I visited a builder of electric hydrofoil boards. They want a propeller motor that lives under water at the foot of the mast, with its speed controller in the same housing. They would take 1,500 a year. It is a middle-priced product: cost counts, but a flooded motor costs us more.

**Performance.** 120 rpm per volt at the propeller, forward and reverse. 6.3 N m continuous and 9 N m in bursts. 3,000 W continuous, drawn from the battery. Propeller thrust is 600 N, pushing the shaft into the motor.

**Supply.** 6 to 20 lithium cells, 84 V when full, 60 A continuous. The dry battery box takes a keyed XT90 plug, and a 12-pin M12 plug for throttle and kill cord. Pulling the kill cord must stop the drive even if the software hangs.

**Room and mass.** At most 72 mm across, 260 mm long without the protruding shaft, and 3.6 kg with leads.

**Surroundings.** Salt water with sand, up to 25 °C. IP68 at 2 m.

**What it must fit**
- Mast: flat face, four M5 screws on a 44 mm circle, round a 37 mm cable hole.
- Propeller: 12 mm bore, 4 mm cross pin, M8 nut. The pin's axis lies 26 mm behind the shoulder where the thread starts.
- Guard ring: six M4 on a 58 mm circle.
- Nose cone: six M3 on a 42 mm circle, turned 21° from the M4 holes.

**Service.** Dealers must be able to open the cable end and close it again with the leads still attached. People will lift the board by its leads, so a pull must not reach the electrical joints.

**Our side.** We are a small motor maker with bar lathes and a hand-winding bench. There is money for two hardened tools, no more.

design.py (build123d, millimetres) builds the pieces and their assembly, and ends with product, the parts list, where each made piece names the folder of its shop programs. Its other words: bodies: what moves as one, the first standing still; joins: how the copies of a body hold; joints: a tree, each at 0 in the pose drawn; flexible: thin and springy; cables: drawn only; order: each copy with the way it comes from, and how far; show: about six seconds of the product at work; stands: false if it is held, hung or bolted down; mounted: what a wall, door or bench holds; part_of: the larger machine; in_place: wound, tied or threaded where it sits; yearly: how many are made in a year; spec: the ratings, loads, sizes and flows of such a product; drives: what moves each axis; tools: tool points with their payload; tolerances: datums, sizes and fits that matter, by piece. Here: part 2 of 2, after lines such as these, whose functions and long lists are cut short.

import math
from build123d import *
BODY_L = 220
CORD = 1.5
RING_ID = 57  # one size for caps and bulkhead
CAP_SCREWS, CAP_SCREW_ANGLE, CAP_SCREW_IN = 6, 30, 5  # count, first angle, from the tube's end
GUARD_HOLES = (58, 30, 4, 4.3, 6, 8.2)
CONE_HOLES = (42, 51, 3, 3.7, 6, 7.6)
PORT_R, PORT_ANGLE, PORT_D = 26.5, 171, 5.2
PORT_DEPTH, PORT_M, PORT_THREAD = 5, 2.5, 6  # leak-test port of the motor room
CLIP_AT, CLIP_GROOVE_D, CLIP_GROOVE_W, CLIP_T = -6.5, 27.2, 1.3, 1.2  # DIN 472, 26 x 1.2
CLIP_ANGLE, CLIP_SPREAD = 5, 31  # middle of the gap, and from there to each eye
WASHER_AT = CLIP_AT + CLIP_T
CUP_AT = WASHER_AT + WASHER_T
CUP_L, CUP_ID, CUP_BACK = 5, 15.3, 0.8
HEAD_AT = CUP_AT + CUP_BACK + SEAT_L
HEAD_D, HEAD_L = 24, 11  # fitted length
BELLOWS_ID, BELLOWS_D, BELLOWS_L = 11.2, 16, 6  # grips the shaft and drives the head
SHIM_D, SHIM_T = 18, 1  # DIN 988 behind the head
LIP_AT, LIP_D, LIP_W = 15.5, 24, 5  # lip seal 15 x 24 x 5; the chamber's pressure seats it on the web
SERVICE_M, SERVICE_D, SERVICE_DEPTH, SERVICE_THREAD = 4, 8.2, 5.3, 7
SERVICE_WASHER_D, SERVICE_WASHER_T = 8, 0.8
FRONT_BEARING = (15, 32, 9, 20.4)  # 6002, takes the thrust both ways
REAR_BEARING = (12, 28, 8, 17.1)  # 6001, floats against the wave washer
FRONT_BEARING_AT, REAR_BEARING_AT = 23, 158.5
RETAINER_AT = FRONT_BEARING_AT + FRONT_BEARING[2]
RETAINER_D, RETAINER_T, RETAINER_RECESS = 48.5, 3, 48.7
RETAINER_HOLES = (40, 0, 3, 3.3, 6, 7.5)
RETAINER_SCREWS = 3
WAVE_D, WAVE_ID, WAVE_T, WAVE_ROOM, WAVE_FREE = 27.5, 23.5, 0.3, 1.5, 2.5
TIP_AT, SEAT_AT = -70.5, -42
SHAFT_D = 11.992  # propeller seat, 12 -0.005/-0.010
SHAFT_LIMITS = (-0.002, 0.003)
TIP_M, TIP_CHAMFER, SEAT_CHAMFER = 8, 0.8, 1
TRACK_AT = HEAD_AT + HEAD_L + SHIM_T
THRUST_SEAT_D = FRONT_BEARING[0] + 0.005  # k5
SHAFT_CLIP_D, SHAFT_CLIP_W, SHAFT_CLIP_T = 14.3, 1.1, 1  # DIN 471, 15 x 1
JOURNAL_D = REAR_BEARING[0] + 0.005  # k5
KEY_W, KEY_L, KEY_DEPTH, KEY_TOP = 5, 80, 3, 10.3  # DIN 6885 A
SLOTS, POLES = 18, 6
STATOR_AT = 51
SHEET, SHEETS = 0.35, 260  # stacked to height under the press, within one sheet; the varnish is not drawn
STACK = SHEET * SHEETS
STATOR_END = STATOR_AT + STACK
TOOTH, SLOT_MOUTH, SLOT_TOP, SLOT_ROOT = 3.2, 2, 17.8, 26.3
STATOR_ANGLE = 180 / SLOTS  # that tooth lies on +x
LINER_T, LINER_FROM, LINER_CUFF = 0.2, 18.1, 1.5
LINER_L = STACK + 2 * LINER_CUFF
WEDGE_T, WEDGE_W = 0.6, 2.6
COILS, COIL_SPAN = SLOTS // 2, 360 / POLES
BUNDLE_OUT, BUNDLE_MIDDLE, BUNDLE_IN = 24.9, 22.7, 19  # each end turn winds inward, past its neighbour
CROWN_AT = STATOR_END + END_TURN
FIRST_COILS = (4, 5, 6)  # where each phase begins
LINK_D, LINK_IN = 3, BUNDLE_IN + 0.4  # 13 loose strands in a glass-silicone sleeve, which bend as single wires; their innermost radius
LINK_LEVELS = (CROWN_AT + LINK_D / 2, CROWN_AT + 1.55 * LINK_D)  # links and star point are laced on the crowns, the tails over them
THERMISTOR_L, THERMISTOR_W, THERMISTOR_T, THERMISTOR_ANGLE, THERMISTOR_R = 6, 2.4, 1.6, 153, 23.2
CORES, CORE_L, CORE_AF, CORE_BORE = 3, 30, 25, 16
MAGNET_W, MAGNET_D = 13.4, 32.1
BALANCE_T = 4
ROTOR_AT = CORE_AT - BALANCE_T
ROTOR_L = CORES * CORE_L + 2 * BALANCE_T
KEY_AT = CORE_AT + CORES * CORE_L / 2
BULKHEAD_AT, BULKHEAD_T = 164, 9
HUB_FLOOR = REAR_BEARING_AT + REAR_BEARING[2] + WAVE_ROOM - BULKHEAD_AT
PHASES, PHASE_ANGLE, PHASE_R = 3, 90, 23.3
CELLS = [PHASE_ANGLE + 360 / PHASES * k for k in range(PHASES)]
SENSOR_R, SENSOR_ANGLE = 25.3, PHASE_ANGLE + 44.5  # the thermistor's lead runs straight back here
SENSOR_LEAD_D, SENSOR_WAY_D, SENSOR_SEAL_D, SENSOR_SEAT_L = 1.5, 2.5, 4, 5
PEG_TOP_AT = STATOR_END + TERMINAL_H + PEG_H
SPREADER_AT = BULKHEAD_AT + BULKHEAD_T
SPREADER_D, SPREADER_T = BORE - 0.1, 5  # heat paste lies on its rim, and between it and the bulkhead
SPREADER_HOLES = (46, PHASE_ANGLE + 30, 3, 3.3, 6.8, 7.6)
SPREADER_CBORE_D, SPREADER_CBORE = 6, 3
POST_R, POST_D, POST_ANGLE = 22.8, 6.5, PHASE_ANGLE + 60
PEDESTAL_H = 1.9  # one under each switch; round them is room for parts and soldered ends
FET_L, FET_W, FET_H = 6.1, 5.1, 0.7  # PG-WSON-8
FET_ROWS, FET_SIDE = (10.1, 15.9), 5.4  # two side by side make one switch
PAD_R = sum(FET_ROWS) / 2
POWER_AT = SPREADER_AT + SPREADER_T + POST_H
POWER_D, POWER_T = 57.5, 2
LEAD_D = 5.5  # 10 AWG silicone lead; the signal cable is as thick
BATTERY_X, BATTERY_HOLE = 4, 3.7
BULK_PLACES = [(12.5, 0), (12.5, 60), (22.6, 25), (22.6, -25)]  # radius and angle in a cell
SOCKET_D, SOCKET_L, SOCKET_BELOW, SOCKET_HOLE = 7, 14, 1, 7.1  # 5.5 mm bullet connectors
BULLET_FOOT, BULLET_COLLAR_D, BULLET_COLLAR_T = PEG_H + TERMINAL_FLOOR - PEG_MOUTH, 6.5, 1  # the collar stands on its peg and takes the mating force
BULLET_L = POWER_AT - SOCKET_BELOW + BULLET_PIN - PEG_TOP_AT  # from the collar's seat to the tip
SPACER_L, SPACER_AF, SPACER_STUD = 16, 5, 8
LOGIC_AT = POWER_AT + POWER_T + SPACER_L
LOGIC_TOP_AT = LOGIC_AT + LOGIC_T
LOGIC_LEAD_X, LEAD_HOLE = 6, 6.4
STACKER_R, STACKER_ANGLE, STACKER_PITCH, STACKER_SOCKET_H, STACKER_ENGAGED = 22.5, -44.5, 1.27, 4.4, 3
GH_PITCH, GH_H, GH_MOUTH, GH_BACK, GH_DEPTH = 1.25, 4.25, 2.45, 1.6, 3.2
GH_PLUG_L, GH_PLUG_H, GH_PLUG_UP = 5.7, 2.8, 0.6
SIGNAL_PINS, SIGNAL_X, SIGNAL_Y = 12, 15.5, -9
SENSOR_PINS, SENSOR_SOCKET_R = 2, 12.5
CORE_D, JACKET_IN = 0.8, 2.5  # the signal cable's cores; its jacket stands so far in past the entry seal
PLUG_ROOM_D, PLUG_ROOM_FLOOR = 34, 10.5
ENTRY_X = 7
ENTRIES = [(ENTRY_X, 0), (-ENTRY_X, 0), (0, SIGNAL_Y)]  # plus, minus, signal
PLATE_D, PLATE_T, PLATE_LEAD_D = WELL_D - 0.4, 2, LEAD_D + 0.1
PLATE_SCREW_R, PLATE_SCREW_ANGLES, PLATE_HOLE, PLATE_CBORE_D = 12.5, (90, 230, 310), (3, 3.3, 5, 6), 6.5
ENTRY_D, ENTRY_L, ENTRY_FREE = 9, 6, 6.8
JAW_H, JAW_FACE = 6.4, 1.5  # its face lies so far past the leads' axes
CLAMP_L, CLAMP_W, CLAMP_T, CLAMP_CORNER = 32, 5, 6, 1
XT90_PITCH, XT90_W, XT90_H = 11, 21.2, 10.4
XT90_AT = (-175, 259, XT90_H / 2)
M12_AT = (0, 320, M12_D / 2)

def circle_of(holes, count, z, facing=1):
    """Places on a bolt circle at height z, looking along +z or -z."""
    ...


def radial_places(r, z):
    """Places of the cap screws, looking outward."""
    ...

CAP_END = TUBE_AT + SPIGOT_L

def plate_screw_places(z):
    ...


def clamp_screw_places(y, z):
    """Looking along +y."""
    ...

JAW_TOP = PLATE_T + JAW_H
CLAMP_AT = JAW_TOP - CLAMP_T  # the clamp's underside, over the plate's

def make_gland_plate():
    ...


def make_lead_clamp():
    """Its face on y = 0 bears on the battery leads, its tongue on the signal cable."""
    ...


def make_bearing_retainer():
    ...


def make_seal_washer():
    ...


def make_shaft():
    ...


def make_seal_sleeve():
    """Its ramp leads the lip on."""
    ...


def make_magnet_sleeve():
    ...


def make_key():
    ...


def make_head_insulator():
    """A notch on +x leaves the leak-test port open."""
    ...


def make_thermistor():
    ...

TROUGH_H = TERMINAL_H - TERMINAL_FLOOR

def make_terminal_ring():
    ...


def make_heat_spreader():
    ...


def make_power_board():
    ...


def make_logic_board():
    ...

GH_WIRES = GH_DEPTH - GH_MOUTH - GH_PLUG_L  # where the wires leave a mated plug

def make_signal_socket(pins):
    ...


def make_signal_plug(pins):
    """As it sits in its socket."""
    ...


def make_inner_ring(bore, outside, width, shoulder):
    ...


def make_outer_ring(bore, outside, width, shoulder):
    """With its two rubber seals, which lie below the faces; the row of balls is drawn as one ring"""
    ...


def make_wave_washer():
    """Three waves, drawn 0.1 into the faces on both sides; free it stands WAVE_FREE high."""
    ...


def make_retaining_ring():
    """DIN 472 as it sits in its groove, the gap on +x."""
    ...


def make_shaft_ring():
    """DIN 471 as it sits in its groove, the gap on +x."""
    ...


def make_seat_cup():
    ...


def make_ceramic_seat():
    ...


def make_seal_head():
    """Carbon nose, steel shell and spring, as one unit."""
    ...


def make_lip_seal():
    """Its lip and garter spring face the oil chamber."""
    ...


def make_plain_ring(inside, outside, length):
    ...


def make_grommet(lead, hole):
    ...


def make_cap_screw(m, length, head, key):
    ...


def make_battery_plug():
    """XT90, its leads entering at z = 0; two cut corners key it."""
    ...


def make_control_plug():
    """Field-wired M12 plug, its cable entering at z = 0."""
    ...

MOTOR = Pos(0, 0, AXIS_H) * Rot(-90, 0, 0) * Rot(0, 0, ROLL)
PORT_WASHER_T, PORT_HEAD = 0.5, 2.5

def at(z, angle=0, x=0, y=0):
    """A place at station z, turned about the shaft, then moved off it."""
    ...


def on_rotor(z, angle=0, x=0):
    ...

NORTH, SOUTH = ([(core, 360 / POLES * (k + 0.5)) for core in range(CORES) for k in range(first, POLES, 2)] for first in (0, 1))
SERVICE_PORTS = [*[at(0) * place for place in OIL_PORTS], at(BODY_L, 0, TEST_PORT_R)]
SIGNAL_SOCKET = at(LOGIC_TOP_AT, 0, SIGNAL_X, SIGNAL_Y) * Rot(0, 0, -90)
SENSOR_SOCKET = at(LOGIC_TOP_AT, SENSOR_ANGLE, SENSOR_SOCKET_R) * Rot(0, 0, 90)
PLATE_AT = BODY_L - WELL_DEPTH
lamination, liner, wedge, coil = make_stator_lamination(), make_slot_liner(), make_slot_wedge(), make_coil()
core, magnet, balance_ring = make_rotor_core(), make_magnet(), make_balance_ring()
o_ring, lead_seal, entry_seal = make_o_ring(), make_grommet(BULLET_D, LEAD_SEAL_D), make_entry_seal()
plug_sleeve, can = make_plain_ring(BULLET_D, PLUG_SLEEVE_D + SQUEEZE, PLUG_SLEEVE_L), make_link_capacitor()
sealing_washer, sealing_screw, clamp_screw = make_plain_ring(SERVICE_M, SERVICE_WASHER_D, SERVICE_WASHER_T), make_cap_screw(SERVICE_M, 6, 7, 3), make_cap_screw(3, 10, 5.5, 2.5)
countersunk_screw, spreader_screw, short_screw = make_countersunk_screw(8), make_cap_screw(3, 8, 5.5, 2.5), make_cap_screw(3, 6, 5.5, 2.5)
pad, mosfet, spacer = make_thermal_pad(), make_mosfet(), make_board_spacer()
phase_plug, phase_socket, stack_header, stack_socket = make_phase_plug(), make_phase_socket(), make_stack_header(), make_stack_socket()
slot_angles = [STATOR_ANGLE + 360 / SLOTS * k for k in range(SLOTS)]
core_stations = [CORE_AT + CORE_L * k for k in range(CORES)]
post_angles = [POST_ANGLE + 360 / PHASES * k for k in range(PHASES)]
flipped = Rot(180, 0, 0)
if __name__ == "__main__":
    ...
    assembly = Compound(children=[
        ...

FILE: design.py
        at(PORT_DEPTH - PORT_WASHER_T, PORT_ANGLE, PORT_R) * make_plain_ring(PORT_M, 5, PORT_WASHER_T),  # Port washer-1
        at(PORT_DEPTH - PORT_WASHER_T, PORT_ANGLE, PORT_R) * flipped * make_cap_screw(PORT_M, 5, 4.5, 2),  # Port screw-1
        at(0, PORT_ANGLE, PORT_R) * make_plain_ring(0, PORT_D, PORT_DEPTH - PORT_WASHER_T - PORT_HEAD),  # Port resin-1
        *[place * Pos(0, 0, -SERVICE_DEPTH) * sealing_washer for place in SERVICE_PORTS],  # Sealing washer
        *[place * Pos(0, 0, SERVICE_WASHER_T - SERVICE_DEPTH) * sealing_screw for place in SERVICE_PORTS],  # Sealing screw
        at(CLIP_AT, CLIP_ANGLE) * make_retaining_ring(),  # Retaining ring-1
        at(WASHER_AT) * make_seal_washer(),  # Seal washer-1
        at(CUP_AT) * make_seat_cup(),  # Seat cup-1
        at(CUP_AT + CUP_BACK) * make_ceramic_seat(),  # Ceramic seat-1
        on_rotor(HEAD_AT) * make_seal_head(),  # Face seal head-1
        on_rotor(HEAD_AT + HEAD_L - BELLOWS_L) * make_plain_ring(BELLOWS_ID, BELLOWS_D, BELLOWS_L),  # Face seal bellows-1
        on_rotor(HEAD_AT + HEAD_L) * make_plain_ring(12.05, SHIM_D, SHIM_T),  # Seal shim-1
        at(LIP_AT) * make_lip_seal(),  # Lip seal-1
        on_rotor(TRACK_AT) * make_seal_sleeve(),  # Seal sleeve-1
        on_rotor(FRONT_BEARING_AT - SHAFT_CLIP_T) * make_shaft_ring(),  # Shaft ring-1
        on_rotor(FRONT_BEARING_AT) * make_inner_ring(*FRONT_BEARING),  # Front bearing inner ring-1
        at(FRONT_BEARING_AT) * make_outer_ring(*FRONT_BEARING),  # Front bearing outer ring-1
        at(RETAINER_AT) * make_bearing_retainer(),  # Bearing retainer-1
        *[at(RETAINER_AT) * place * countersunk_screw for place in circle_of(RETAINER_HOLES, RETAINER_SCREWS, RETAINER_T)],  # Retainer screw
        at(CAP_END, PORT_ANGLE) * make_head_insulator(),  # Head insulator-1
        on_rotor(REAR_BEARING_AT) * make_inner_ring(*REAR_BEARING),  # Rear bearing inner ring-1
        at(REAR_BEARING_AT) * make_outer_ring(*REAR_BEARING),  # Rear bearing outer ring-1
        at(BULKHEAD_AT + HUB_FLOOR - WAVE_ROOM / 2) * make_wave_washer(),  # Wave washer-1
        on_rotor(0) * make_shaft(),  # Shaft-1
        on_rotor(KEY_AT, 0, CORE_BORE / 2 - KEY_DEPTH) * make_key(),  # Key-1
        *[on_rotor(z) * core for z in core_stations],  # Rotor core
        *[on_rotor(core_stations[k], angle) * magnet for k, angle in NORTH],  # Magnet
        *[on_rotor(core_stations[k], angle) * magnet for k, angle in SOUTH],  # South magnet
        *[on_rotor(z) * balance_ring for z in (ROTOR_AT, ROTOR_AT + ROTOR_L - BALANCE_T)],  # Balance ring
        on_rotor(ROTOR_AT) * make_magnet_sleeve(),  # Magnet sleeve-1
        *[at(STATOR_AT + SHEET * k, STATOR_ANGLE) * lamination for k in range(SHEETS)],  # Stator lamination
        *[at(STATOR_AT - LINER_CUFF, angle) * liner for angle in slot_angles],  # Slot liner
        *[at(STATOR_AT - LINER_CUFF, angle, SLOT_TOP + WEDGE_T / 2) * wedge for angle in slot_angles],  # Slot wedge
        *[at(STATOR_AT + STACK / 2, angle) * coil for angle in slot_angles[::2]],  # Stator coil
        at(CROWN_AT, THERMISTOR_ANGLE, THERMISTOR_R) * make_thermistor(),  # Winding thermistor-1
        at(STATOR_END) * make_terminal_ring(),  # Terminal ring-1
        *[at(PEG_TOP_AT, angle, PHASE_R) * phase_plug for angle in CELLS],  # Phase plug
        *[at(PEG_TOP_AT + BULLET_COLLAR_T, angle, PHASE_R) * lead_seal for angle in CELLS],  # Lead seal
        at(SPREADER_AT - SENSOR_SEAT_L, SENSOR_ANGLE, SENSOR_R) * make_grommet(SENSOR_LEAD_D, SENSOR_SEAL_D),  # Sensor seal-1
        *[at(PLATE_AT - ENTRY_L, 0, x, y) * entry_seal for x, y in ENTRIES],  # Entry seal
        at(PLATE_AT) * make_gland_plate(),  # Gland plate-1
        *[at(PLATE_AT) * place * short_screw for place in plate_screw_places(PLATE_T)],  # Plate screw
        at(PLATE_AT + CLAMP_AT, 0, 0, JAW_FACE) * make_lead_clamp(),  # Lead clamp-1
        *[at(PLATE_AT) * place * clamp_screw for place in clamp_screw_places(JAW_FACE + CLAMP_W, CLAMP_AT + CLAMP_T / 2)],  # Clamp screw
        at(SPREADER_AT) * make_heat_spreader(),  # Heat spreader-1
        *[at(SPREADER_AT) * place * spreader_screw for place in circle_of(SPREADER_HOLES, PHASES, SPREADER_T - SPREADER_CBORE)],  # Spreader screw
        *[at(SPREADER_AT, angle, PHASE_R) * plug_sleeve for angle in CELLS],  # Plug sleeve
        *[at(SPREADER_AT + SPREADER_T + PEDESTAL_H, angle, PAD_R, y) * pad for angle in CELLS for y in (-FET_SIDE, FET_SIDE)],  # Thermal pad
        at(POWER_AT) * make_power_board(),  # Power board-1
        *[at(POWER_AT - FET_H, angle, x, y) * mosfet for angle in CELLS for y in (-FET_SIDE, FET_SIDE) for x in FET_ROWS],  # MOSFET
        *[at(POWER_AT - SOCKET_BELOW, angle, PHASE_R) * phase_socket for angle in CELLS],  # Phase socket
        *[at(POWER_AT + POWER_T, angle + turn, r) * can for angle in CELLS for r, turn in BULK_PLACES],  # Link capacitor
        *[at(POWER_AT + POWER_T, angle + STACKER_ANGLE, STACKER_R) * stack_header for angle in CELLS],  # Stack header
        *[at(POWER_AT + POWER_T, angle, POST_R) * spacer for angle in post_angles],  # Board spacer
        at(LOGIC_AT) * make_logic_board(),  # Logic board-1
        *[at(LOGIC_AT - STACKER_SOCKET_H, angle + STACKER_ANGLE, STACKER_R) * stack_socket for angle in CELLS],  # Stack socket
        *[at(LOGIC_TOP_AT, angle, POST_R) * short_screw for angle in post_angles],  # Board screw
        SIGNAL_SOCKET * make_signal_socket(SIGNAL_PINS),  # Signal socket-1
        SIGNAL_SOCKET * make_signal_plug(SIGNAL_PINS),  # Signal plug-1
        SENSOR_SOCKET * make_signal_socket(SENSOR_PINS),  # Sensor socket-1
        SENSOR_SOCKET * make_signal_plug(SENSOR_PINS),  # Sensor plug-1
        Location(XT90_AT, (0, -90, 0)) * make_battery_plug(),  # Battery plug-1
        Location(M12_AT, (-90, 0, 0)) * make_control_plug(),  # Control plug-1
    ])


def copies(name, count, first=1):
    return [f"{name}-{k}" for k in range(first, first + count)]


def spot(z, angle=0, x=0, y=0):
    return [round(v, 2) for v in at(z, angle, x, y).position]


def way(place, x, y, z):
    """A direction of the place, in the product's frame."""
    return [round(v, 3) for v in (place * Pos(x, y, z)).position - place.position]


def point(z, angle, r, heading):
    """A cable's point; the heading is outward, round the shaft and backward."""
    return ["housing", spot(z, angle, r), way(at(z, angle, r), *Vector(heading).normalized())]


def sleeved(*points):
    return {"d": LINK_D, "finish": "#ece4cc plastic", "through": list(points)}


def link(start, stop, r_start, r_stop):
    """From one coil's crown to another's, laced down on those between."""
    slope = (r_stop - r_start) / math.radians(stop - start) / BUNDLE_OUT
    stations = [(0, CROWN_AT, 0.5), (0.25, LINK_LEVELS[0], 0), (0.5, LINK_LEVELS[0], 0), (0.75, LINK_LEVELS[0], 0), (1, CROWN_AT, -0.5)]
    return sleeved(*[point(z, start + (stop - start) * share, r_start + (r_stop - r_start) * share, (slope, 1, rise)) for share, z, rise in stations])


def tail(start, plug):
    """From a phase's first coil over the links, and through its plug to the tip."""
    turn = (plug > start) - (plug < start)
    laced = [point(LINK_LEVELS[1], plug - turn * back, r, (0, turn, 0)) for back, r in ((58, 24), (36, 22), (13, PHASE_R))] if turn else []
    return sleeved(point(CROWN_AT, start, BUNDLE_OUT, (0, turn, 1)), *laced, *[point(z, plug, PHASE_R, (0, 0, 1)) for z in (PEG_TOP_AT - BULLET_FOOT + 1, PEG_TOP_AT + BULLET_L)])


def winding_links():
    """Six series links, the star point and three tails; the strands are the coils' own, so there is no splice but the star point."""
    firsts = [STATOR_ANGLE + 360 / COILS * k for k in FIRST_COILS]
    lasts = [first - COIL_SPAN for first in firsts]
    return [*[link(first + k * COIL_SPAN, first + (k + 1) * COIL_SPAN, LINK_IN, BUNDLE_OUT) for first in firsts for k in (1, 3)],
            *[link(a, b, LINK_IN, LINK_IN) for a, b in zip(lasts, lasts[1:])],
            *[tail(first, plug) for first, plug in zip(firsts, CELLS)]]


WIRE_UP = GH_PLUG_UP + GH_PLUG_H / 2
JACKET_AT = BODY_L - PLUG_ROOM_FLOOR - JACKET_IN


def sensor_lead():
    """Two cores in a round FEP jacket: through the terminal ring, the bulkhead's seal, the spreader and both boards' notches."""
    bend = 3 * SENSOR_LEAD_D
    bead_end = THERMISTOR_ANGLE - math.degrees(THERMISTOR_L / 2 / THERMISTOR_R)
    return {"d": SENSOR_LEAD_D, "finish": "white plastic", "through": [
        point(CROWN_AT + THERMISTOR_T / 2, bead_end, THERMISTOR_R, (0.3, -1, 0)),
        *[point(z, SENSOR_ANGLE, SENSOR_R, (0, 0, 1)) for z in (STATOR_END + TROUGH_H, SPREADER_AT, POWER_AT, LOGIC_TOP_AT + WIRE_UP - bend)],
        *[point(LOGIC_TOP_AT + WIRE_UP, SENSOR_ANGLE, r, (-1, 0, 0)) for r in (SENSOR_R - bend, SENSOR_SOCKET_R - GH_WIRES)]]}


def signal_core(k):
    """From its contact, over the processor, and up into the jacket, where the cores lie in two rows."""
    across = k - (SIGNAL_PINS - 1) / 2
    start = (SIGNAL_SOCKET * Pos(across * GH_PITCH, GH_WIRES, WIRE_UP)).position
    end = spot(JACKET_AT, 0, (k % 2 - 0.5) * CORE_D, SIGNAL_Y - across * CORE_D / 2)
    return {"d": CORE_D, "finish": "white plastic", "through": [["housing", [round(v, 2) for v in start], way(SIGNAL_SOCKET, 0, -1, 0)], ["housing", end, BACK]]}


def battery_lead(side, colour, outside):
    """From its hole in the power board, through the logic board, the cap and the clamp, to the plug."""
    inside = [(POWER_AT + POWER_T, BATTERY_X), (LOGIC_AT, LOGIC_LEAD_X), (BODY_L - PLUG_ROOM_FLOOR, ENTRY_X), (PLATE_AT + JAW_TOP, ENTRY_X)]
    end = [XT90_AT[0], XT90_AT[1] + side * XT90_PITCH / 2, XT90_AT[2]]
    return {"d": LEAD_D, "finish": f"{colour} rubber", "through": [*[["housing", spot(z, 0, side * x), BACK] for z, x in inside], *[["housing", *p] for p in outside], ["housing", end, LEFT]]}


BACK, FRONT, LEFT = [0, 1, 0], [0, -1, 0], [-1, 0, 0]
SHEET_COPIES, LINERS, WEDGES, COIL_COPIES = copies("Stator lamination", SHEETS), copies("Slot liner", SLOTS), copies("Slot wedge", SLOTS), copies("Stator coil", COILS)

CORE_COPIES, MOSFETS, CANS = copies("Rotor core", CORES), copies("MOSFET", 4 * PHASES), copies("Link capacitor", len(BULK_PLACES) * PHASES)
MAGNETS = dict(zip(copies("Magnet", len(NORTH)) + copies("South magnet", len(SOUTH)), NORTH + SOUTH))
PHASE_PLUGS, PADS = copies("Phase plug", PHASES), copies("Thermal pad", 2 * PHASES)
PHASE_SEALS, ENTRY_SEALS = copies("Lead seal", PHASES), copies("Entry seal", len(ENTRIES))
CAP_SCREW_WAYS = [[round(v, 3) for v in Plane(MOTOR * place).z_dir] for place in radial_places(1, 0)]
MAGNET = f"neodymium magnet N42SH {MAGNET_W} x 3.55 x {CORE_L}, nickel plated"
BLACK = "#303336 anodised aluminium"
FACE_SEAL = "mechanical face seal type 301-12, carbon on ceramic, FKM, 25 N spring"

product = {
    "name": "Submersible brushless motor 120 rpm/V, with built-in controller",
    "yearly": 1500,
    "part_of": "hydrofoil board",
    "stands": False,
    "mounted": ["Cable-end cap-1"],
    "pieces": {
        "Housing tube": {"folder": "housing_tube", "material": "aluminium 6061-T6", "finish": BLACK},
        "Shaft-end cap": {"folder": "shaft_end_cap", "material": "aluminium 6061-T6", "finish": BLACK},
        "Cable-end cap": {"folder": "cable_end_cap", "material": "aluminium 6061-T6", "finish": BLACK},
        "Gland plate": {"folder": "gland_plate", "material": "aluminium 6061-T6", "finish": BLACK},
        "Lead clamp": {"folder": "lead_clamp", "material": "aluminium 5052-H32", "finish": BLACK},
        "Bulkhead": {"folder": "bulkhead", "material": "aluminium 6061-T6", "finish": "aluminium"},
        "Bearing retainer": {"folder": "bearing_retainer", "material": "aluminium 6061-T6", "finish": "aluminium"},
        "Seal washer": {"folder": "seal_washer", "material": "stainless steel 316", "finish": "polished stainless steel"},
        "Shaft": {"folder": "shaft", "material": "stainless steel 316", "finish": "polished stainless steel"},
        "Seal sleeve": {"folder": "seal_sleeve", "material": "stainless steel 420", "finish": "polished stainless steel"},
        "Rotor core": {"folder": "rotor_core", "material": "free-cutting steel 11SMnPb30", "finish": "steel"},
        "Balance ring": {"folder": "balance_ring", "material": "brass C360", "finish": "brass"},
        "Magnet sleeve": {"folder": "magnet_sleeve", "material": "stainless steel 304", "finish": "stainless steel"},
        "Stator lamination": {"folder": "stator_lamination", "material": "electrical steel M270-35A", "finish": "steel"},
        "Slot liner": {"folder": "slot_liner", "material": "PET", "finish": "#ece4cc plastic"},
        "Head insulator": {"folder": "head_insulator", "material": "PET", "finish": "#ece4cc plastic"},
        "Terminal ring": {"folder": "terminal_ring", "material": "PPS-GF40", "finish": "#4a3b2a plastic"},
        "Phase plug": {"folder": "phase_plug", "material": "brass C360", "finish": "gold"},
        "Slot wedge": {"folder": "slot_wedge", "material": "phenolic laminate", "finish": "#8a5a2b plastic"},
        "Heat spreader": {"folder": "heat_spreader", "material": "aluminium 6061-T6", "finish": "aluminium"},
        "Thermal pad": {"folder": "thermal_pad", "material": "silicone", "finish": "#7fa6c9 rubber"},
        "Power board": {"folder": "power_board", "material": "FR4", "finish": "green"},
        "Logic board": {"folder": "logic_board", "material": "FR4", "finish": "green"},
        "Stator coil": {"bought": "enamelled copper winding wire 0.5 mm, class 180, 13 strands x 5 turns", "material": "copper", "finish": "copper", "grams": 33},
        "Winding thermistor": {"bought": "NTC thermistor 10k, 200 C, sleeved, on a two-core FEP lead", "finish": "white plastic", "grams": 0.05},
        "Magnet": {"bought": f"{MAGNET}, north pole on the curved face", "material": "neodymium", "finish": "nickel", "grams": 9.3},
        "South magnet": {"bought": f"{MAGNET}, south pole on the curved face", "material": "neodymium", "finish": "nickel", "grams": 9.3},
        "Key": {"bought": f"parallel key DIN 6885 A 5 x 5 x {KEY_L}", "material": "steel C45", "finish": "steel", "grams": 15},
        "Front bearing inner ring": {"bought": "BEARING 6002"},
        "Front bearing outer ring": {"bought": "BEARING 6002"},
        "Rear bearing inner ring": {"bought": "BEARING 6001"},
        "Rear bearing outer ring": {"bought": "BEARING 6001"},
        "Wave washer": {"bought": f"wave spring washer {WAVE_D} x {WAVE_ID} x {WAVE_T}, free height {WAVE_FREE}", "material": "spring steel", "finish": "blackened steel", "grams": 0.4, "flexible": True},
        "Shaft ring": {"bought": "circlip DIN 471 15 x 1", "material": "spring steel", "finish": "blackened steel", "grams": 0.7, "flexible": True},
        "Retaining ring": {"bought": "circlip DIN 472 26 x 1.2, stainless", "material": "stainless spring steel 301", "finish": "polished stainless steel", "grams": 1.4, "flexible": True},
        "Seat cup": {"bought": "FKM rubber seat cup 26 x 5 for face seal 301-12", "material": "rubber FKM", "finish": "#b5493f rubber", "grams": 1.8},
        "Ceramic seat": {"bought": FACE_SEAL, "material": "ceramic", "finish": "#b4bab8 plastic", "grams": 5},
        "Face seal head": {"bought": FACE_SEAL, "material": "stainless steel 316", "finish": "blackened steel", "grams": 8},
        "Face seal bellows": {"bought": FACE_SEAL, "material": "rubber FKM", "finish": "black rubber", "grams": 1},
        "Seal shim": {"bought": "shim ring DIN 988 12 x 18 x 1, stainless", "material": "stainless steel 304", "finish": "stainless steel", "grams": 1.1},
        "Lip seal": {"bought": "radial shaft seal 15 x 24 x 5, FKM, stainless spring", "material": "rubber FKM", "finish": "#6b3a2a rubber", "grams": 3},
        "O-ring": {"bought": f"ORING {RING_ID}x{CORD}", "material": "rubber NBR"},
        "Lead seal": {"bought": "rubber sealing bush for a 5.5 pin in an 8.5 hole", "material": "rubber FKM", "finish": "black rubber", "grams": 0.3},
        "Sensor seal": {"bought": "single-wire seal for a 1.5 lead in a 4 hole", "material": "silicone", "finish": "#b5493f rubber", "grams": 0.1},
        "Plug sleeve": {"bought": "silicone insulating sleeve 5.5 x 8.5 x 6", "material": "silicone", "finish": "#b5493f rubber", "grams": 0.3},
        "Entry seal": {"bought": "cable gland sealing insert for a 5.5 lead in a 9 hole", "material": "rubber NBR", "finish": "black rubber", "grams": 0.5},
        "Port resin": {"bought": "epoxy potting resin, dark grey", "material": "epoxy resin", "finish": "#373b42 plastic", "grams": 0.1},
        "Port washer": {"bought": "nylon sealing washer 2.5 x 5 x 0.5", "material": "PA6", "finish": "white plastic", "grams": 0.01},
        "Sealing washer": {"bought": "nylon sealing washer 4 x 8 x 0.8", "material": "PA6", "finish": "white plastic", "grams": 0.03},
        # Every screw and spacer goes in with medium thread locker.
        "Port screw": {"bought": "ISO4762 M2.5x5", "material": "stainless steel 316", "finish": "stainless steel"},
        "Sealing screw": {"bought": "ISO4762 M4x6", "material": "stainless steel 316", "finish": "stainless steel"},
        "Clamp screw": {"bought": "ISO4762 M3x10", "material": "stainless steel 316", "finish": "stainless steel"},
        "Cap screw": {"bought": "ISO10642 M3x8", "material": "stainless steel 316", "finish": "stainless steel"},
        "Retainer screw": {"bought": "ISO10642 M3x8", "material": "stainless steel 316", "finish": "stainless steel"},
        "Plate screw": {"bought": "ISO4762 M3x6", "material": "stainless steel 316", "finish": "stainless steel"},
        "Spreader screw": {"bought": "ISO4762 M3x8", "material": "stainless steel 316", "finish": "stainless steel"},
        "Board screw": {"bought": "ISO4762 M3x6", "material": "stainless steel 316", "finish": "stainless steel"},
        "Board spacer": {"bought": f"hexagon spacer M3 x {SPACER_L}, male and female, brass", "material": "brass C360", "finish": "brass", "grams": 3,
                         "threads": [{"male": True, "d": 3, "pitch": 0.5, "from": [0, 0, 0], "to": [0, 0, -SPACER_STUD]}, {"male": False, "d": 3, "pitch": 0.5, "from": [0, 0, SPACER_L], "to": [0, 0, SPACER_L - 8]}]},
        "MOSFET": {"bought": "MOSFET BSC093N15NS5SC 150 V 89 A, 175 C, cooled through its top", "finish": "black plastic", "grams": 0.1},
        "Link capacitor": {"bought": "polymer aluminium capacitor 47 uF 125 V, 10 x 13, 3.3 A ripple, 125 C", "finish": "aluminium", "grams": 1.5},
        "Phase socket": {"bought": "bullet connector socket 5.5 mm 120 A, sprung", "material": "brass C360", "finish": "gold", "grams": 2.6},
        "Stack header": {"bought": "board stacking pin header 2 x 4, 1.27 mm", "finish": "black plastic", "grams": 0.6},
        "Stack socket": {"bought": "pin socket connector 2 x 4, 1.27 mm", "finish": "black plastic", "grams": 0.2},
        "Signal socket": {"bought": "connector socket JST SM12B-GHS-TB, 12 pins", "finish": "#e8e0c8 plastic", "grams": 0.4},
        "Signal plug": {"bought": "connector plug JST GHR-12V-S, 12 pins", "finish": "white plastic", "grams": 0.2},
        "Sensor socket": {"bought": "connector socket JST SM02B-GHS-TB, 2 pins", "finish": "#e8e0c8 plastic", "grams": 0.1},
        "Sensor plug": {"bought": "connector plug JST GHR-02V-S, 2 pins", "finish": "white plastic", "grams": 0.05},
        "Battery plug": {"bought": "battery plug XT90, two poles, keyed, 90 A, 120 A peak", "finish": "#f2c200 plastic", "grams": 15},
        "Control plug": {"bought": "signal plug M12, 12 pins, keyed, IP68", "finish": "black plastic", "grams": 16},
    },
    "bodies": {
        "housing": ["Housing tube-1"],
        "rotor": ["Shaft-1", "Key-1", *CORE_COPIES, *MAGNETS, *copies("Balance ring", 2), "Magnet sleeve-1", "Front bearing inner ring-1", "Rear bearing inner ring-1", "Shaft ring-1", "Seal sleeve-1", "Seal shim-1", "Face seal head-1", "Face seal bellows-1"],
    },
    "joins": [
        # The sheets carry a bonding varnish and are baked into one stack, which is bonded into the tube.
        *[[a, b, "glue"] for a, b in zip(SHEET_COPIES, SHEET_COPIES[1:])],
        *[[sheet, "Housing tube-1", "glue"] for sheet in SHEET_COPIES],
        *[[liner, SHEET_COPIES[0], "glue"] for liner in LINERS],
        *[[wedge, COIL_COPIES[(k // 2 if k % 2 == 0 else (k - 3) // 2) % COILS], "glue"] for k, wedge in enumerate(WEDGES)],
        *[[coil, LINERS[2 * k], "glue"] for k, coil in enumerate(COIL_COPIES)],
        ["Winding thermistor-1", COIL_COPIES[FIRST_COILS[0] - 1], "glue"],
        ["Terminal ring-1", SHEET_COPIES[-1], "glue"],
        # The plugs are set in class H epoxy; a jig holds their tips on the sockets' circle while it cures.
        *[[plug, "Terminal ring-1", "glue"] for plug in PHASE_PLUGS],
        ["Head insulator-1", "Shaft-end cap-1", "glue"],
        *[[piece, "Shaft-1", "glue"] for piece in (*CORE_COPIES, *copies("Balance ring", 2), "Seal sleeve-1")],
        *[[piece, "Shaft-1", "press"] for piece in ("Front bearing inner ring-1", "Rear bearing inner ring-1", "Face seal bellows-1")],
        *[[magnet, CORE_COPIES[k], "glue"] for magnet, (k, _) in MAGNETS.items()],
        *[["Magnet sleeve-1", piece, "glue"] for piece in (*copies("Balance ring", 2), *MAGNETS)],
        ["Shaft ring-1", "Shaft-1", "snap"],
        ["Retaining ring-1", "Shaft-end cap-1", "snap"],
        ["Lip seal-1", "Shaft-end cap-1", "press"],
        ["Seat cup-1", "Shaft-end cap-1", "press"],
        ["Ceramic seat-1", "Seat cup-1", "press"],
        ["Bulkhead-1", "Housing tube-1", "glue"],
        ["Port resin-1", "Shaft-end cap-1", "glue"],
        *[[pad, "Heat spreader-1", "glue"] for pad in PADS],  # self-adhesive
        *[[seal, "Bulkhead-1", "press"] for seal in (*PHASE_SEALS, "Sensor seal-1")],
        *[[sleeve, piece, "press"] for k, sleeve in enumerate(copies("Plug sleeve", PHASES), 1) for piece in ("Heat spreader-1", f"Phase plug-{k}")],
        *[[part, "Power board-1", "solder"] for part in (*MOSFETS, *CANS, *copies("Phase socket", PHASES), *copies("Stack header", PHASES))],
        *[[part, "Logic board-1", "solder"] for part in (*copies("Stack socket", PHASES), "Signal socket-1", "Sensor socket-1")],
        ["Signal plug-1", "Signal socket-1", "snap"],
        ["Sensor plug-1", "Sensor socket-1", "snap"],
    ],
    "joints": [{"name": "shaft", "type": "hinge", "on": "housing", "moves": "rotor", "at": spot(FRONT_BEARING_AT), "axis": BACK}],
    # 120 rpm/V: 10,080 rpm unloaded at 84 V; 0.08 N m/A: 79 A in the winding rated, 113 A peak.
    "drives": [{"joint": "shaft", "by": ["Stator coil-1", "Magnet-4"], "rated": 6.3, "peak": 9, "speed": 60480, "brake": False}],
    # The payload is the propeller, its mass an estimate; its thrust stands under the loads.
    "tools": [{"on": "Shaft-1", "at": spot(SEAT_AT), "payload_kg": 0.15}],
    # Battery rail: 22 to 84 V, 60 A rated and 100 A peak, XT90 plug, red and black leads, power board J1 and J2.
    # The plugs lie in the dry battery box of the board, with the fuse, the anti-spark switch and the cut-off; solder blocks the strands against wicking.
    # On that rail: 150 V MOSFETs, 125 V link cans, 250 V ceramics, a 120 V converter, and a suppressor that clips spikes from the leads.
    # Braking current is held to 30 A, and cut back from 85 V to nothing at 88 V. Over 90 V a comparator shuts the bridge, and the link takes the winding's energy.
    # Motor: three half bridges on the power board, sockets J3 to J5, three phase plugs, and the winding's tails and links to the star point.
    # 12 V, 0.3 A (gate drivers), 5 V, 0.5 A (receiver, CAN) and 3.3 V, 0.15 A (processor, amplifiers): made on the logic board, fed through the stack headers.
    # Sensors: three Kelvin shunts, three phase voltages, the battery voltage and three thermistors, through the stack headers. There is no encoder and no brake.
    # Winding thermistor: the sensor lead to J5 of the logic board; the current is cut back from 130 C, and to nothing at 150 C or with the lead open.
    # Throttle: servo pulse, UART or analogue input, with USB and CAN, on the signal cable. Open inputs are pulled to zero, and the bridge shuts.
    # CAN, USB and UART meet TVS arrays right behind J4 of the logic board; pulse, analogue input and stop loop enter through resistors.
    # Stop: a closed loop on the signal cable (kill cord); when it opens, the gate signals are cut, whatever the processor does.
    "cables": [
        *winding_links(),
        sensor_lead(),
        *[signal_core(k) for k in range(SIGNAL_PINS)],
        battery_lead(1, "#e8382c", [([-32, 264, 25.5], [-1, 0, -0.24]), ([-73.5, 264, 15.6], [-1, 0, -0.22]), ([-101, 264, 9.9], [-1, 0, -0.16]), ([-128, 264, 7], [-1, 0, -0.07])]),
        battery_lead(-1, "#24282c", [([-35, 254, 21.5], [-1, 0, -0.42]), ([-73, 254, 8.6], [-1, 0, -0.22]), ([-99, 254, 4.4], [-1, 0, -0.1]), ([-125, 254, 3.1], LEFT)]),
        {"d": LEAD_D, "finish": "#24282c rubber", "through": [*[["housing", spot(z, 0, 0, SIGNAL_Y), BACK] for z in (JACKET_AT, PLATE_AT + JAW_TOP)], ["housing", list(M12_AT), BACK]]},
    ],
    "order": [
        {"group": "terminals", "steps": [{"put": ["Terminal ring-1"]}, {"put": PHASE_PLUGS, "from": BACK, "travel": 6}]},
        {"group": "stator", "steps": [
            {"put": SHEET_COPIES[:1]},
            *[{"put": [sheet], "from": BACK, "travel": 1} for sheet in SHEET_COPIES[1:]],
            {"put": LINERS, "from": BACK, "travel": LINER_L},
            # The wedges are drawn in behind the wire, before the end turns are formed over their ends
            {"put": WEDGES, "from": BACK, "travel": LINER_L},
            *[{"put": [coil], "in_place": "wound"} for coil in COIL_COPIES],
            {"put": ["Winding thermistor-1"], "from": BACK, "travel": 3},
            # The tinned tails are threaded through the plugs, soldered at the tips and cut flush; then all is varnished.
            {"put": ["@terminals"], "from": BACK, "travel": 18}]},
        {"group": "bulkhead", "steps": [
            {"put": ["Bulkhead-1"]},
            {"put": ["O-ring-5"], "from": BACK, "travel": 8}]},
        {"group": "rotor", "steps": [
            {"put": ["Shaft-1"]},
            {"put": ["Balance ring-1"], "from": BACK, "travel": 120},
            {"put": ["Key-1"], "from": [1, 0, 0], "travel": 8},
            *[{"put": [core], "from": BACK, "travel": 115} for core in CORE_COPIES],
            {"put": ["Balance ring-2"], "from": BACK, "travel": 20},
            *[{"put": [magnet], "from": way(on_rotor(0, angle), 1, 0, 0), "travel": 6} for magnet, (_, angle) in MAGNETS.items()],
            {"put": ["Magnet sleeve-1"], "from": BACK, "travel": 120},
            {"put": ["Rear bearing inner ring-1", "Rear bearing outer ring-1"], "from": BACK, "travel": 12}]},
        {"group": "shaft end", "steps": [
            {"put": ["Shaft-end cap-1"]},
            {"put": ["Front bearing inner ring-1", "Front bearing outer ring-1"], "from": BACK, "travel": 14},
            {"put": ["Bearing retainer-1"], "from": BACK, "travel": 5},
            {"put": copies("Retainer screw", RETAINER_SCREWS), "from": BACK, "travel": 10},
            {"put": ["Head insulator-1"], "from": BACK, "travel": 2},
            {"put": copies("O-ring", 2), "from": BACK, "travel": 10},
            # A tube through the seal bore backs the inner ring while the shaft is pressed in; cone and tube then push the shaft ring home.
            {"put": ["@rotor"], "from": BACK, "travel": 110},
            {"put": ["Shaft ring-1"], "from": FRONT, "travel": 96},
            {"put": ["Seal sleeve-1"], "from": FRONT, "travel": 94},
            {"put": ["Lip seal-1"], "from": FRONT, "travel": 94}]},
        {"group": "seat", "steps": [{"put": ["Seat cup-1"]}, {"put": ["Ceramic seat-1"], "from": BACK, "travel": 8}]},
        {"group": "power board", "steps": [
            {"put": ["Power board-1"]},
            {"put": MOSFETS, "from": FRONT, "travel": 3},
            {"put": copies("Stack header", PHASES) + copies("Phase socket", PHASES) + CANS, "from": BACK, "travel": 6}]},
        {"group": "logic board", "steps": [
            {"put": ["Logic board-1"]},
            {"put": copies("Stack socket", PHASES), "from": FRONT, "travel": 3},
            {"put": ["Signal socket-1", "Sensor socket-1"], "from": BACK, "travel": 3}]},
        {"group": "cable end", "steps": [
            {"put": ["Cable-end cap-1"]},
            {"put": copies("O-ring", 2, 3), "from": FRONT, "travel": 10}]},
        {"put": ["Housing tube-1"]},
        {"put": ["@stator"], "from": FRONT, "travel": 172},
        {"put": ["@bulkhead"], "from": BACK, "travel": 70},
        {"put": [*PHASE_SEALS, "Sensor seal-1"], "from": BACK, "travel": 50},
        {"put": ["Wave washer-1"], "from": FRONT, "travel": 152},
        {"put": ["@shaft end"], "from": FRONT, "travel": 152},
        *[{"put": [screw], "from": outward, "travel": 10} for screw, outward in zip(copies("Cap screw", CAP_SCREWS), CAP_SCREW_WAYS)],
        {"put": ["Seal shim-1"], "from": FRONT, "travel": 90},
        {"put": ["Face seal head-1", "Face seal bellows-1"], "from": FRONT, "travel": 90},
        {"put": ["@seat"], "from": FRONT, "travel": 80},
        {"put": ["Seal washer-1"], "from": FRONT, "travel": 70},
        {"put": ["Retaining ring-1"], "from": FRONT, "travel": 70},
        {"put": ["Heat spreader-1"], "from": BACK, "travel": 55},
        {"put": copies("Spreader screw", PHASES), "from": BACK, "travel": 55},
        {"put": copies("Plug sleeve", PHASES), "from": BACK, "travel": 55},
        {"put": PADS, "from": BACK, "travel": 45},
        {"put": ["@power board"], "from": BACK, "travel": 45},
        {"put": copies("Board spacer", PHASES), "from": BACK, "travel": 50},
        {"put": ["@logic board"], "from": BACK, "travel": 25},
        {"put": copies("Board screw", PHASES), "from": BACK, "travel": 25},
        # Each lead's crimped contacts are clipped into their plug once it is threaded.
        {"put": ["Sensor plug-1"], "path": [way(SENSOR_SOCKET, 0, -4, 0), way(SENSOR_SOCKET, 0, 0, 16)]},
        {"put": ["Signal plug-1"], "path": [way(SIGNAL_SOCKET, 0, -4, 0), way(SIGNAL_SOCKET, 0, 0, 16)]},
        {"put": ["@cable end"], "from": BACK, "travel": 25},
        *[{"put": [screw], "from": outward, "travel": 10} for screw, outward in zip(copies("Cap screw", CAP_SCREWS, CAP_SCREWS + 1), CAP_SCREW_WAYS)],
        {"put": ENTRY_SEALS, "from": BACK, "travel": 14},
        {"put": ["Gland plate-1"], "from": BACK, "travel": 5},
        {"put": copies("Plate screw", len(PLATE_SCREW_ANGLES)), "from": BACK, "travel": 14},
        {"put": ["Lead clamp-1"], "path": [way(MOTOR, 0, 2.8, 0), way(MOTOR, 0, 0, 10)]},
        {"put": copies("Clamp screw", 2), "from": way(MOTOR, 0, 1, 0), "travel": 12},
        # Each of the three rooms is leak-tested at its own port. The chamber is then filled two thirds with oil, which is no piece
        *[{"put": [f"{piece}-{k}"], "from": way(place, 0, 0, 1), "travel": 12} for k, place in enumerate(SERVICE_PORTS, 1) for piece in ("Sealing washer", "Sealing screw")],
        {"put": ["Port washer-1"], "from": FRONT, "travel": 8},
        {"put": ["Port screw-1"], "from": FRONT, "travel": 12},
        {"put": ["Port resin-1"], "in_place": "poured"},
        {"put": ["Battery plug-1"], "from": LEFT, "travel": 10},
        {"put": ["Control plug-1"], "from": BACK, "travel": 10},
    ],
    "show": [{"move": {"shaft": 180}, "seconds": 1.2}, {"move": {"shaft": 1620}, "seconds": 2.6, "steady": True}, {"move": {"shaft": 1800}, "seconds": 0.8}, {"move": {"shaft": 1440}, "seconds": 1.4}],
    # The shaft is ground to the propeller seat's limits; js5 on the bearing seats as drawn is k5 on the bearings' bores.
    "tolerances": {"Shaft": {"general": "ISO 2768-mK", "features": [
        {"at": [0, SHAFT_D / 2, 0], "size": list(SHAFT_LIMITS)},
        {"at": [0, THRUST_SEAT_D / 2, FRONT_BEARING_AT + FRONT_BEARING[2] / 2], "size": "js5"},
        {"at": [0, JOURNAL_D / 2, REAR_BEARING_AT + REAR_BEARING[2] / 2], "size": "js5"}]}},
    "spec": {
        "grams": 3230, "volts": 84, "watts": 3000, "ip": 68,
        "mates": [["Shaft-end cap-1", f"PCD {GUARD_HOLES[0]}"], ["Shaft-end cap-1", f"PCD {CONE_HOLES[0]}"], ["Shaft-1", f"M{TIP_M}"]],
        "loads": [{"on": "Shaft-1", "newtons": 600, "way": BACK, "at": spot(SEAT_AT)}, {"joint": "shaft", "newton_metres": 9}],
    },
}
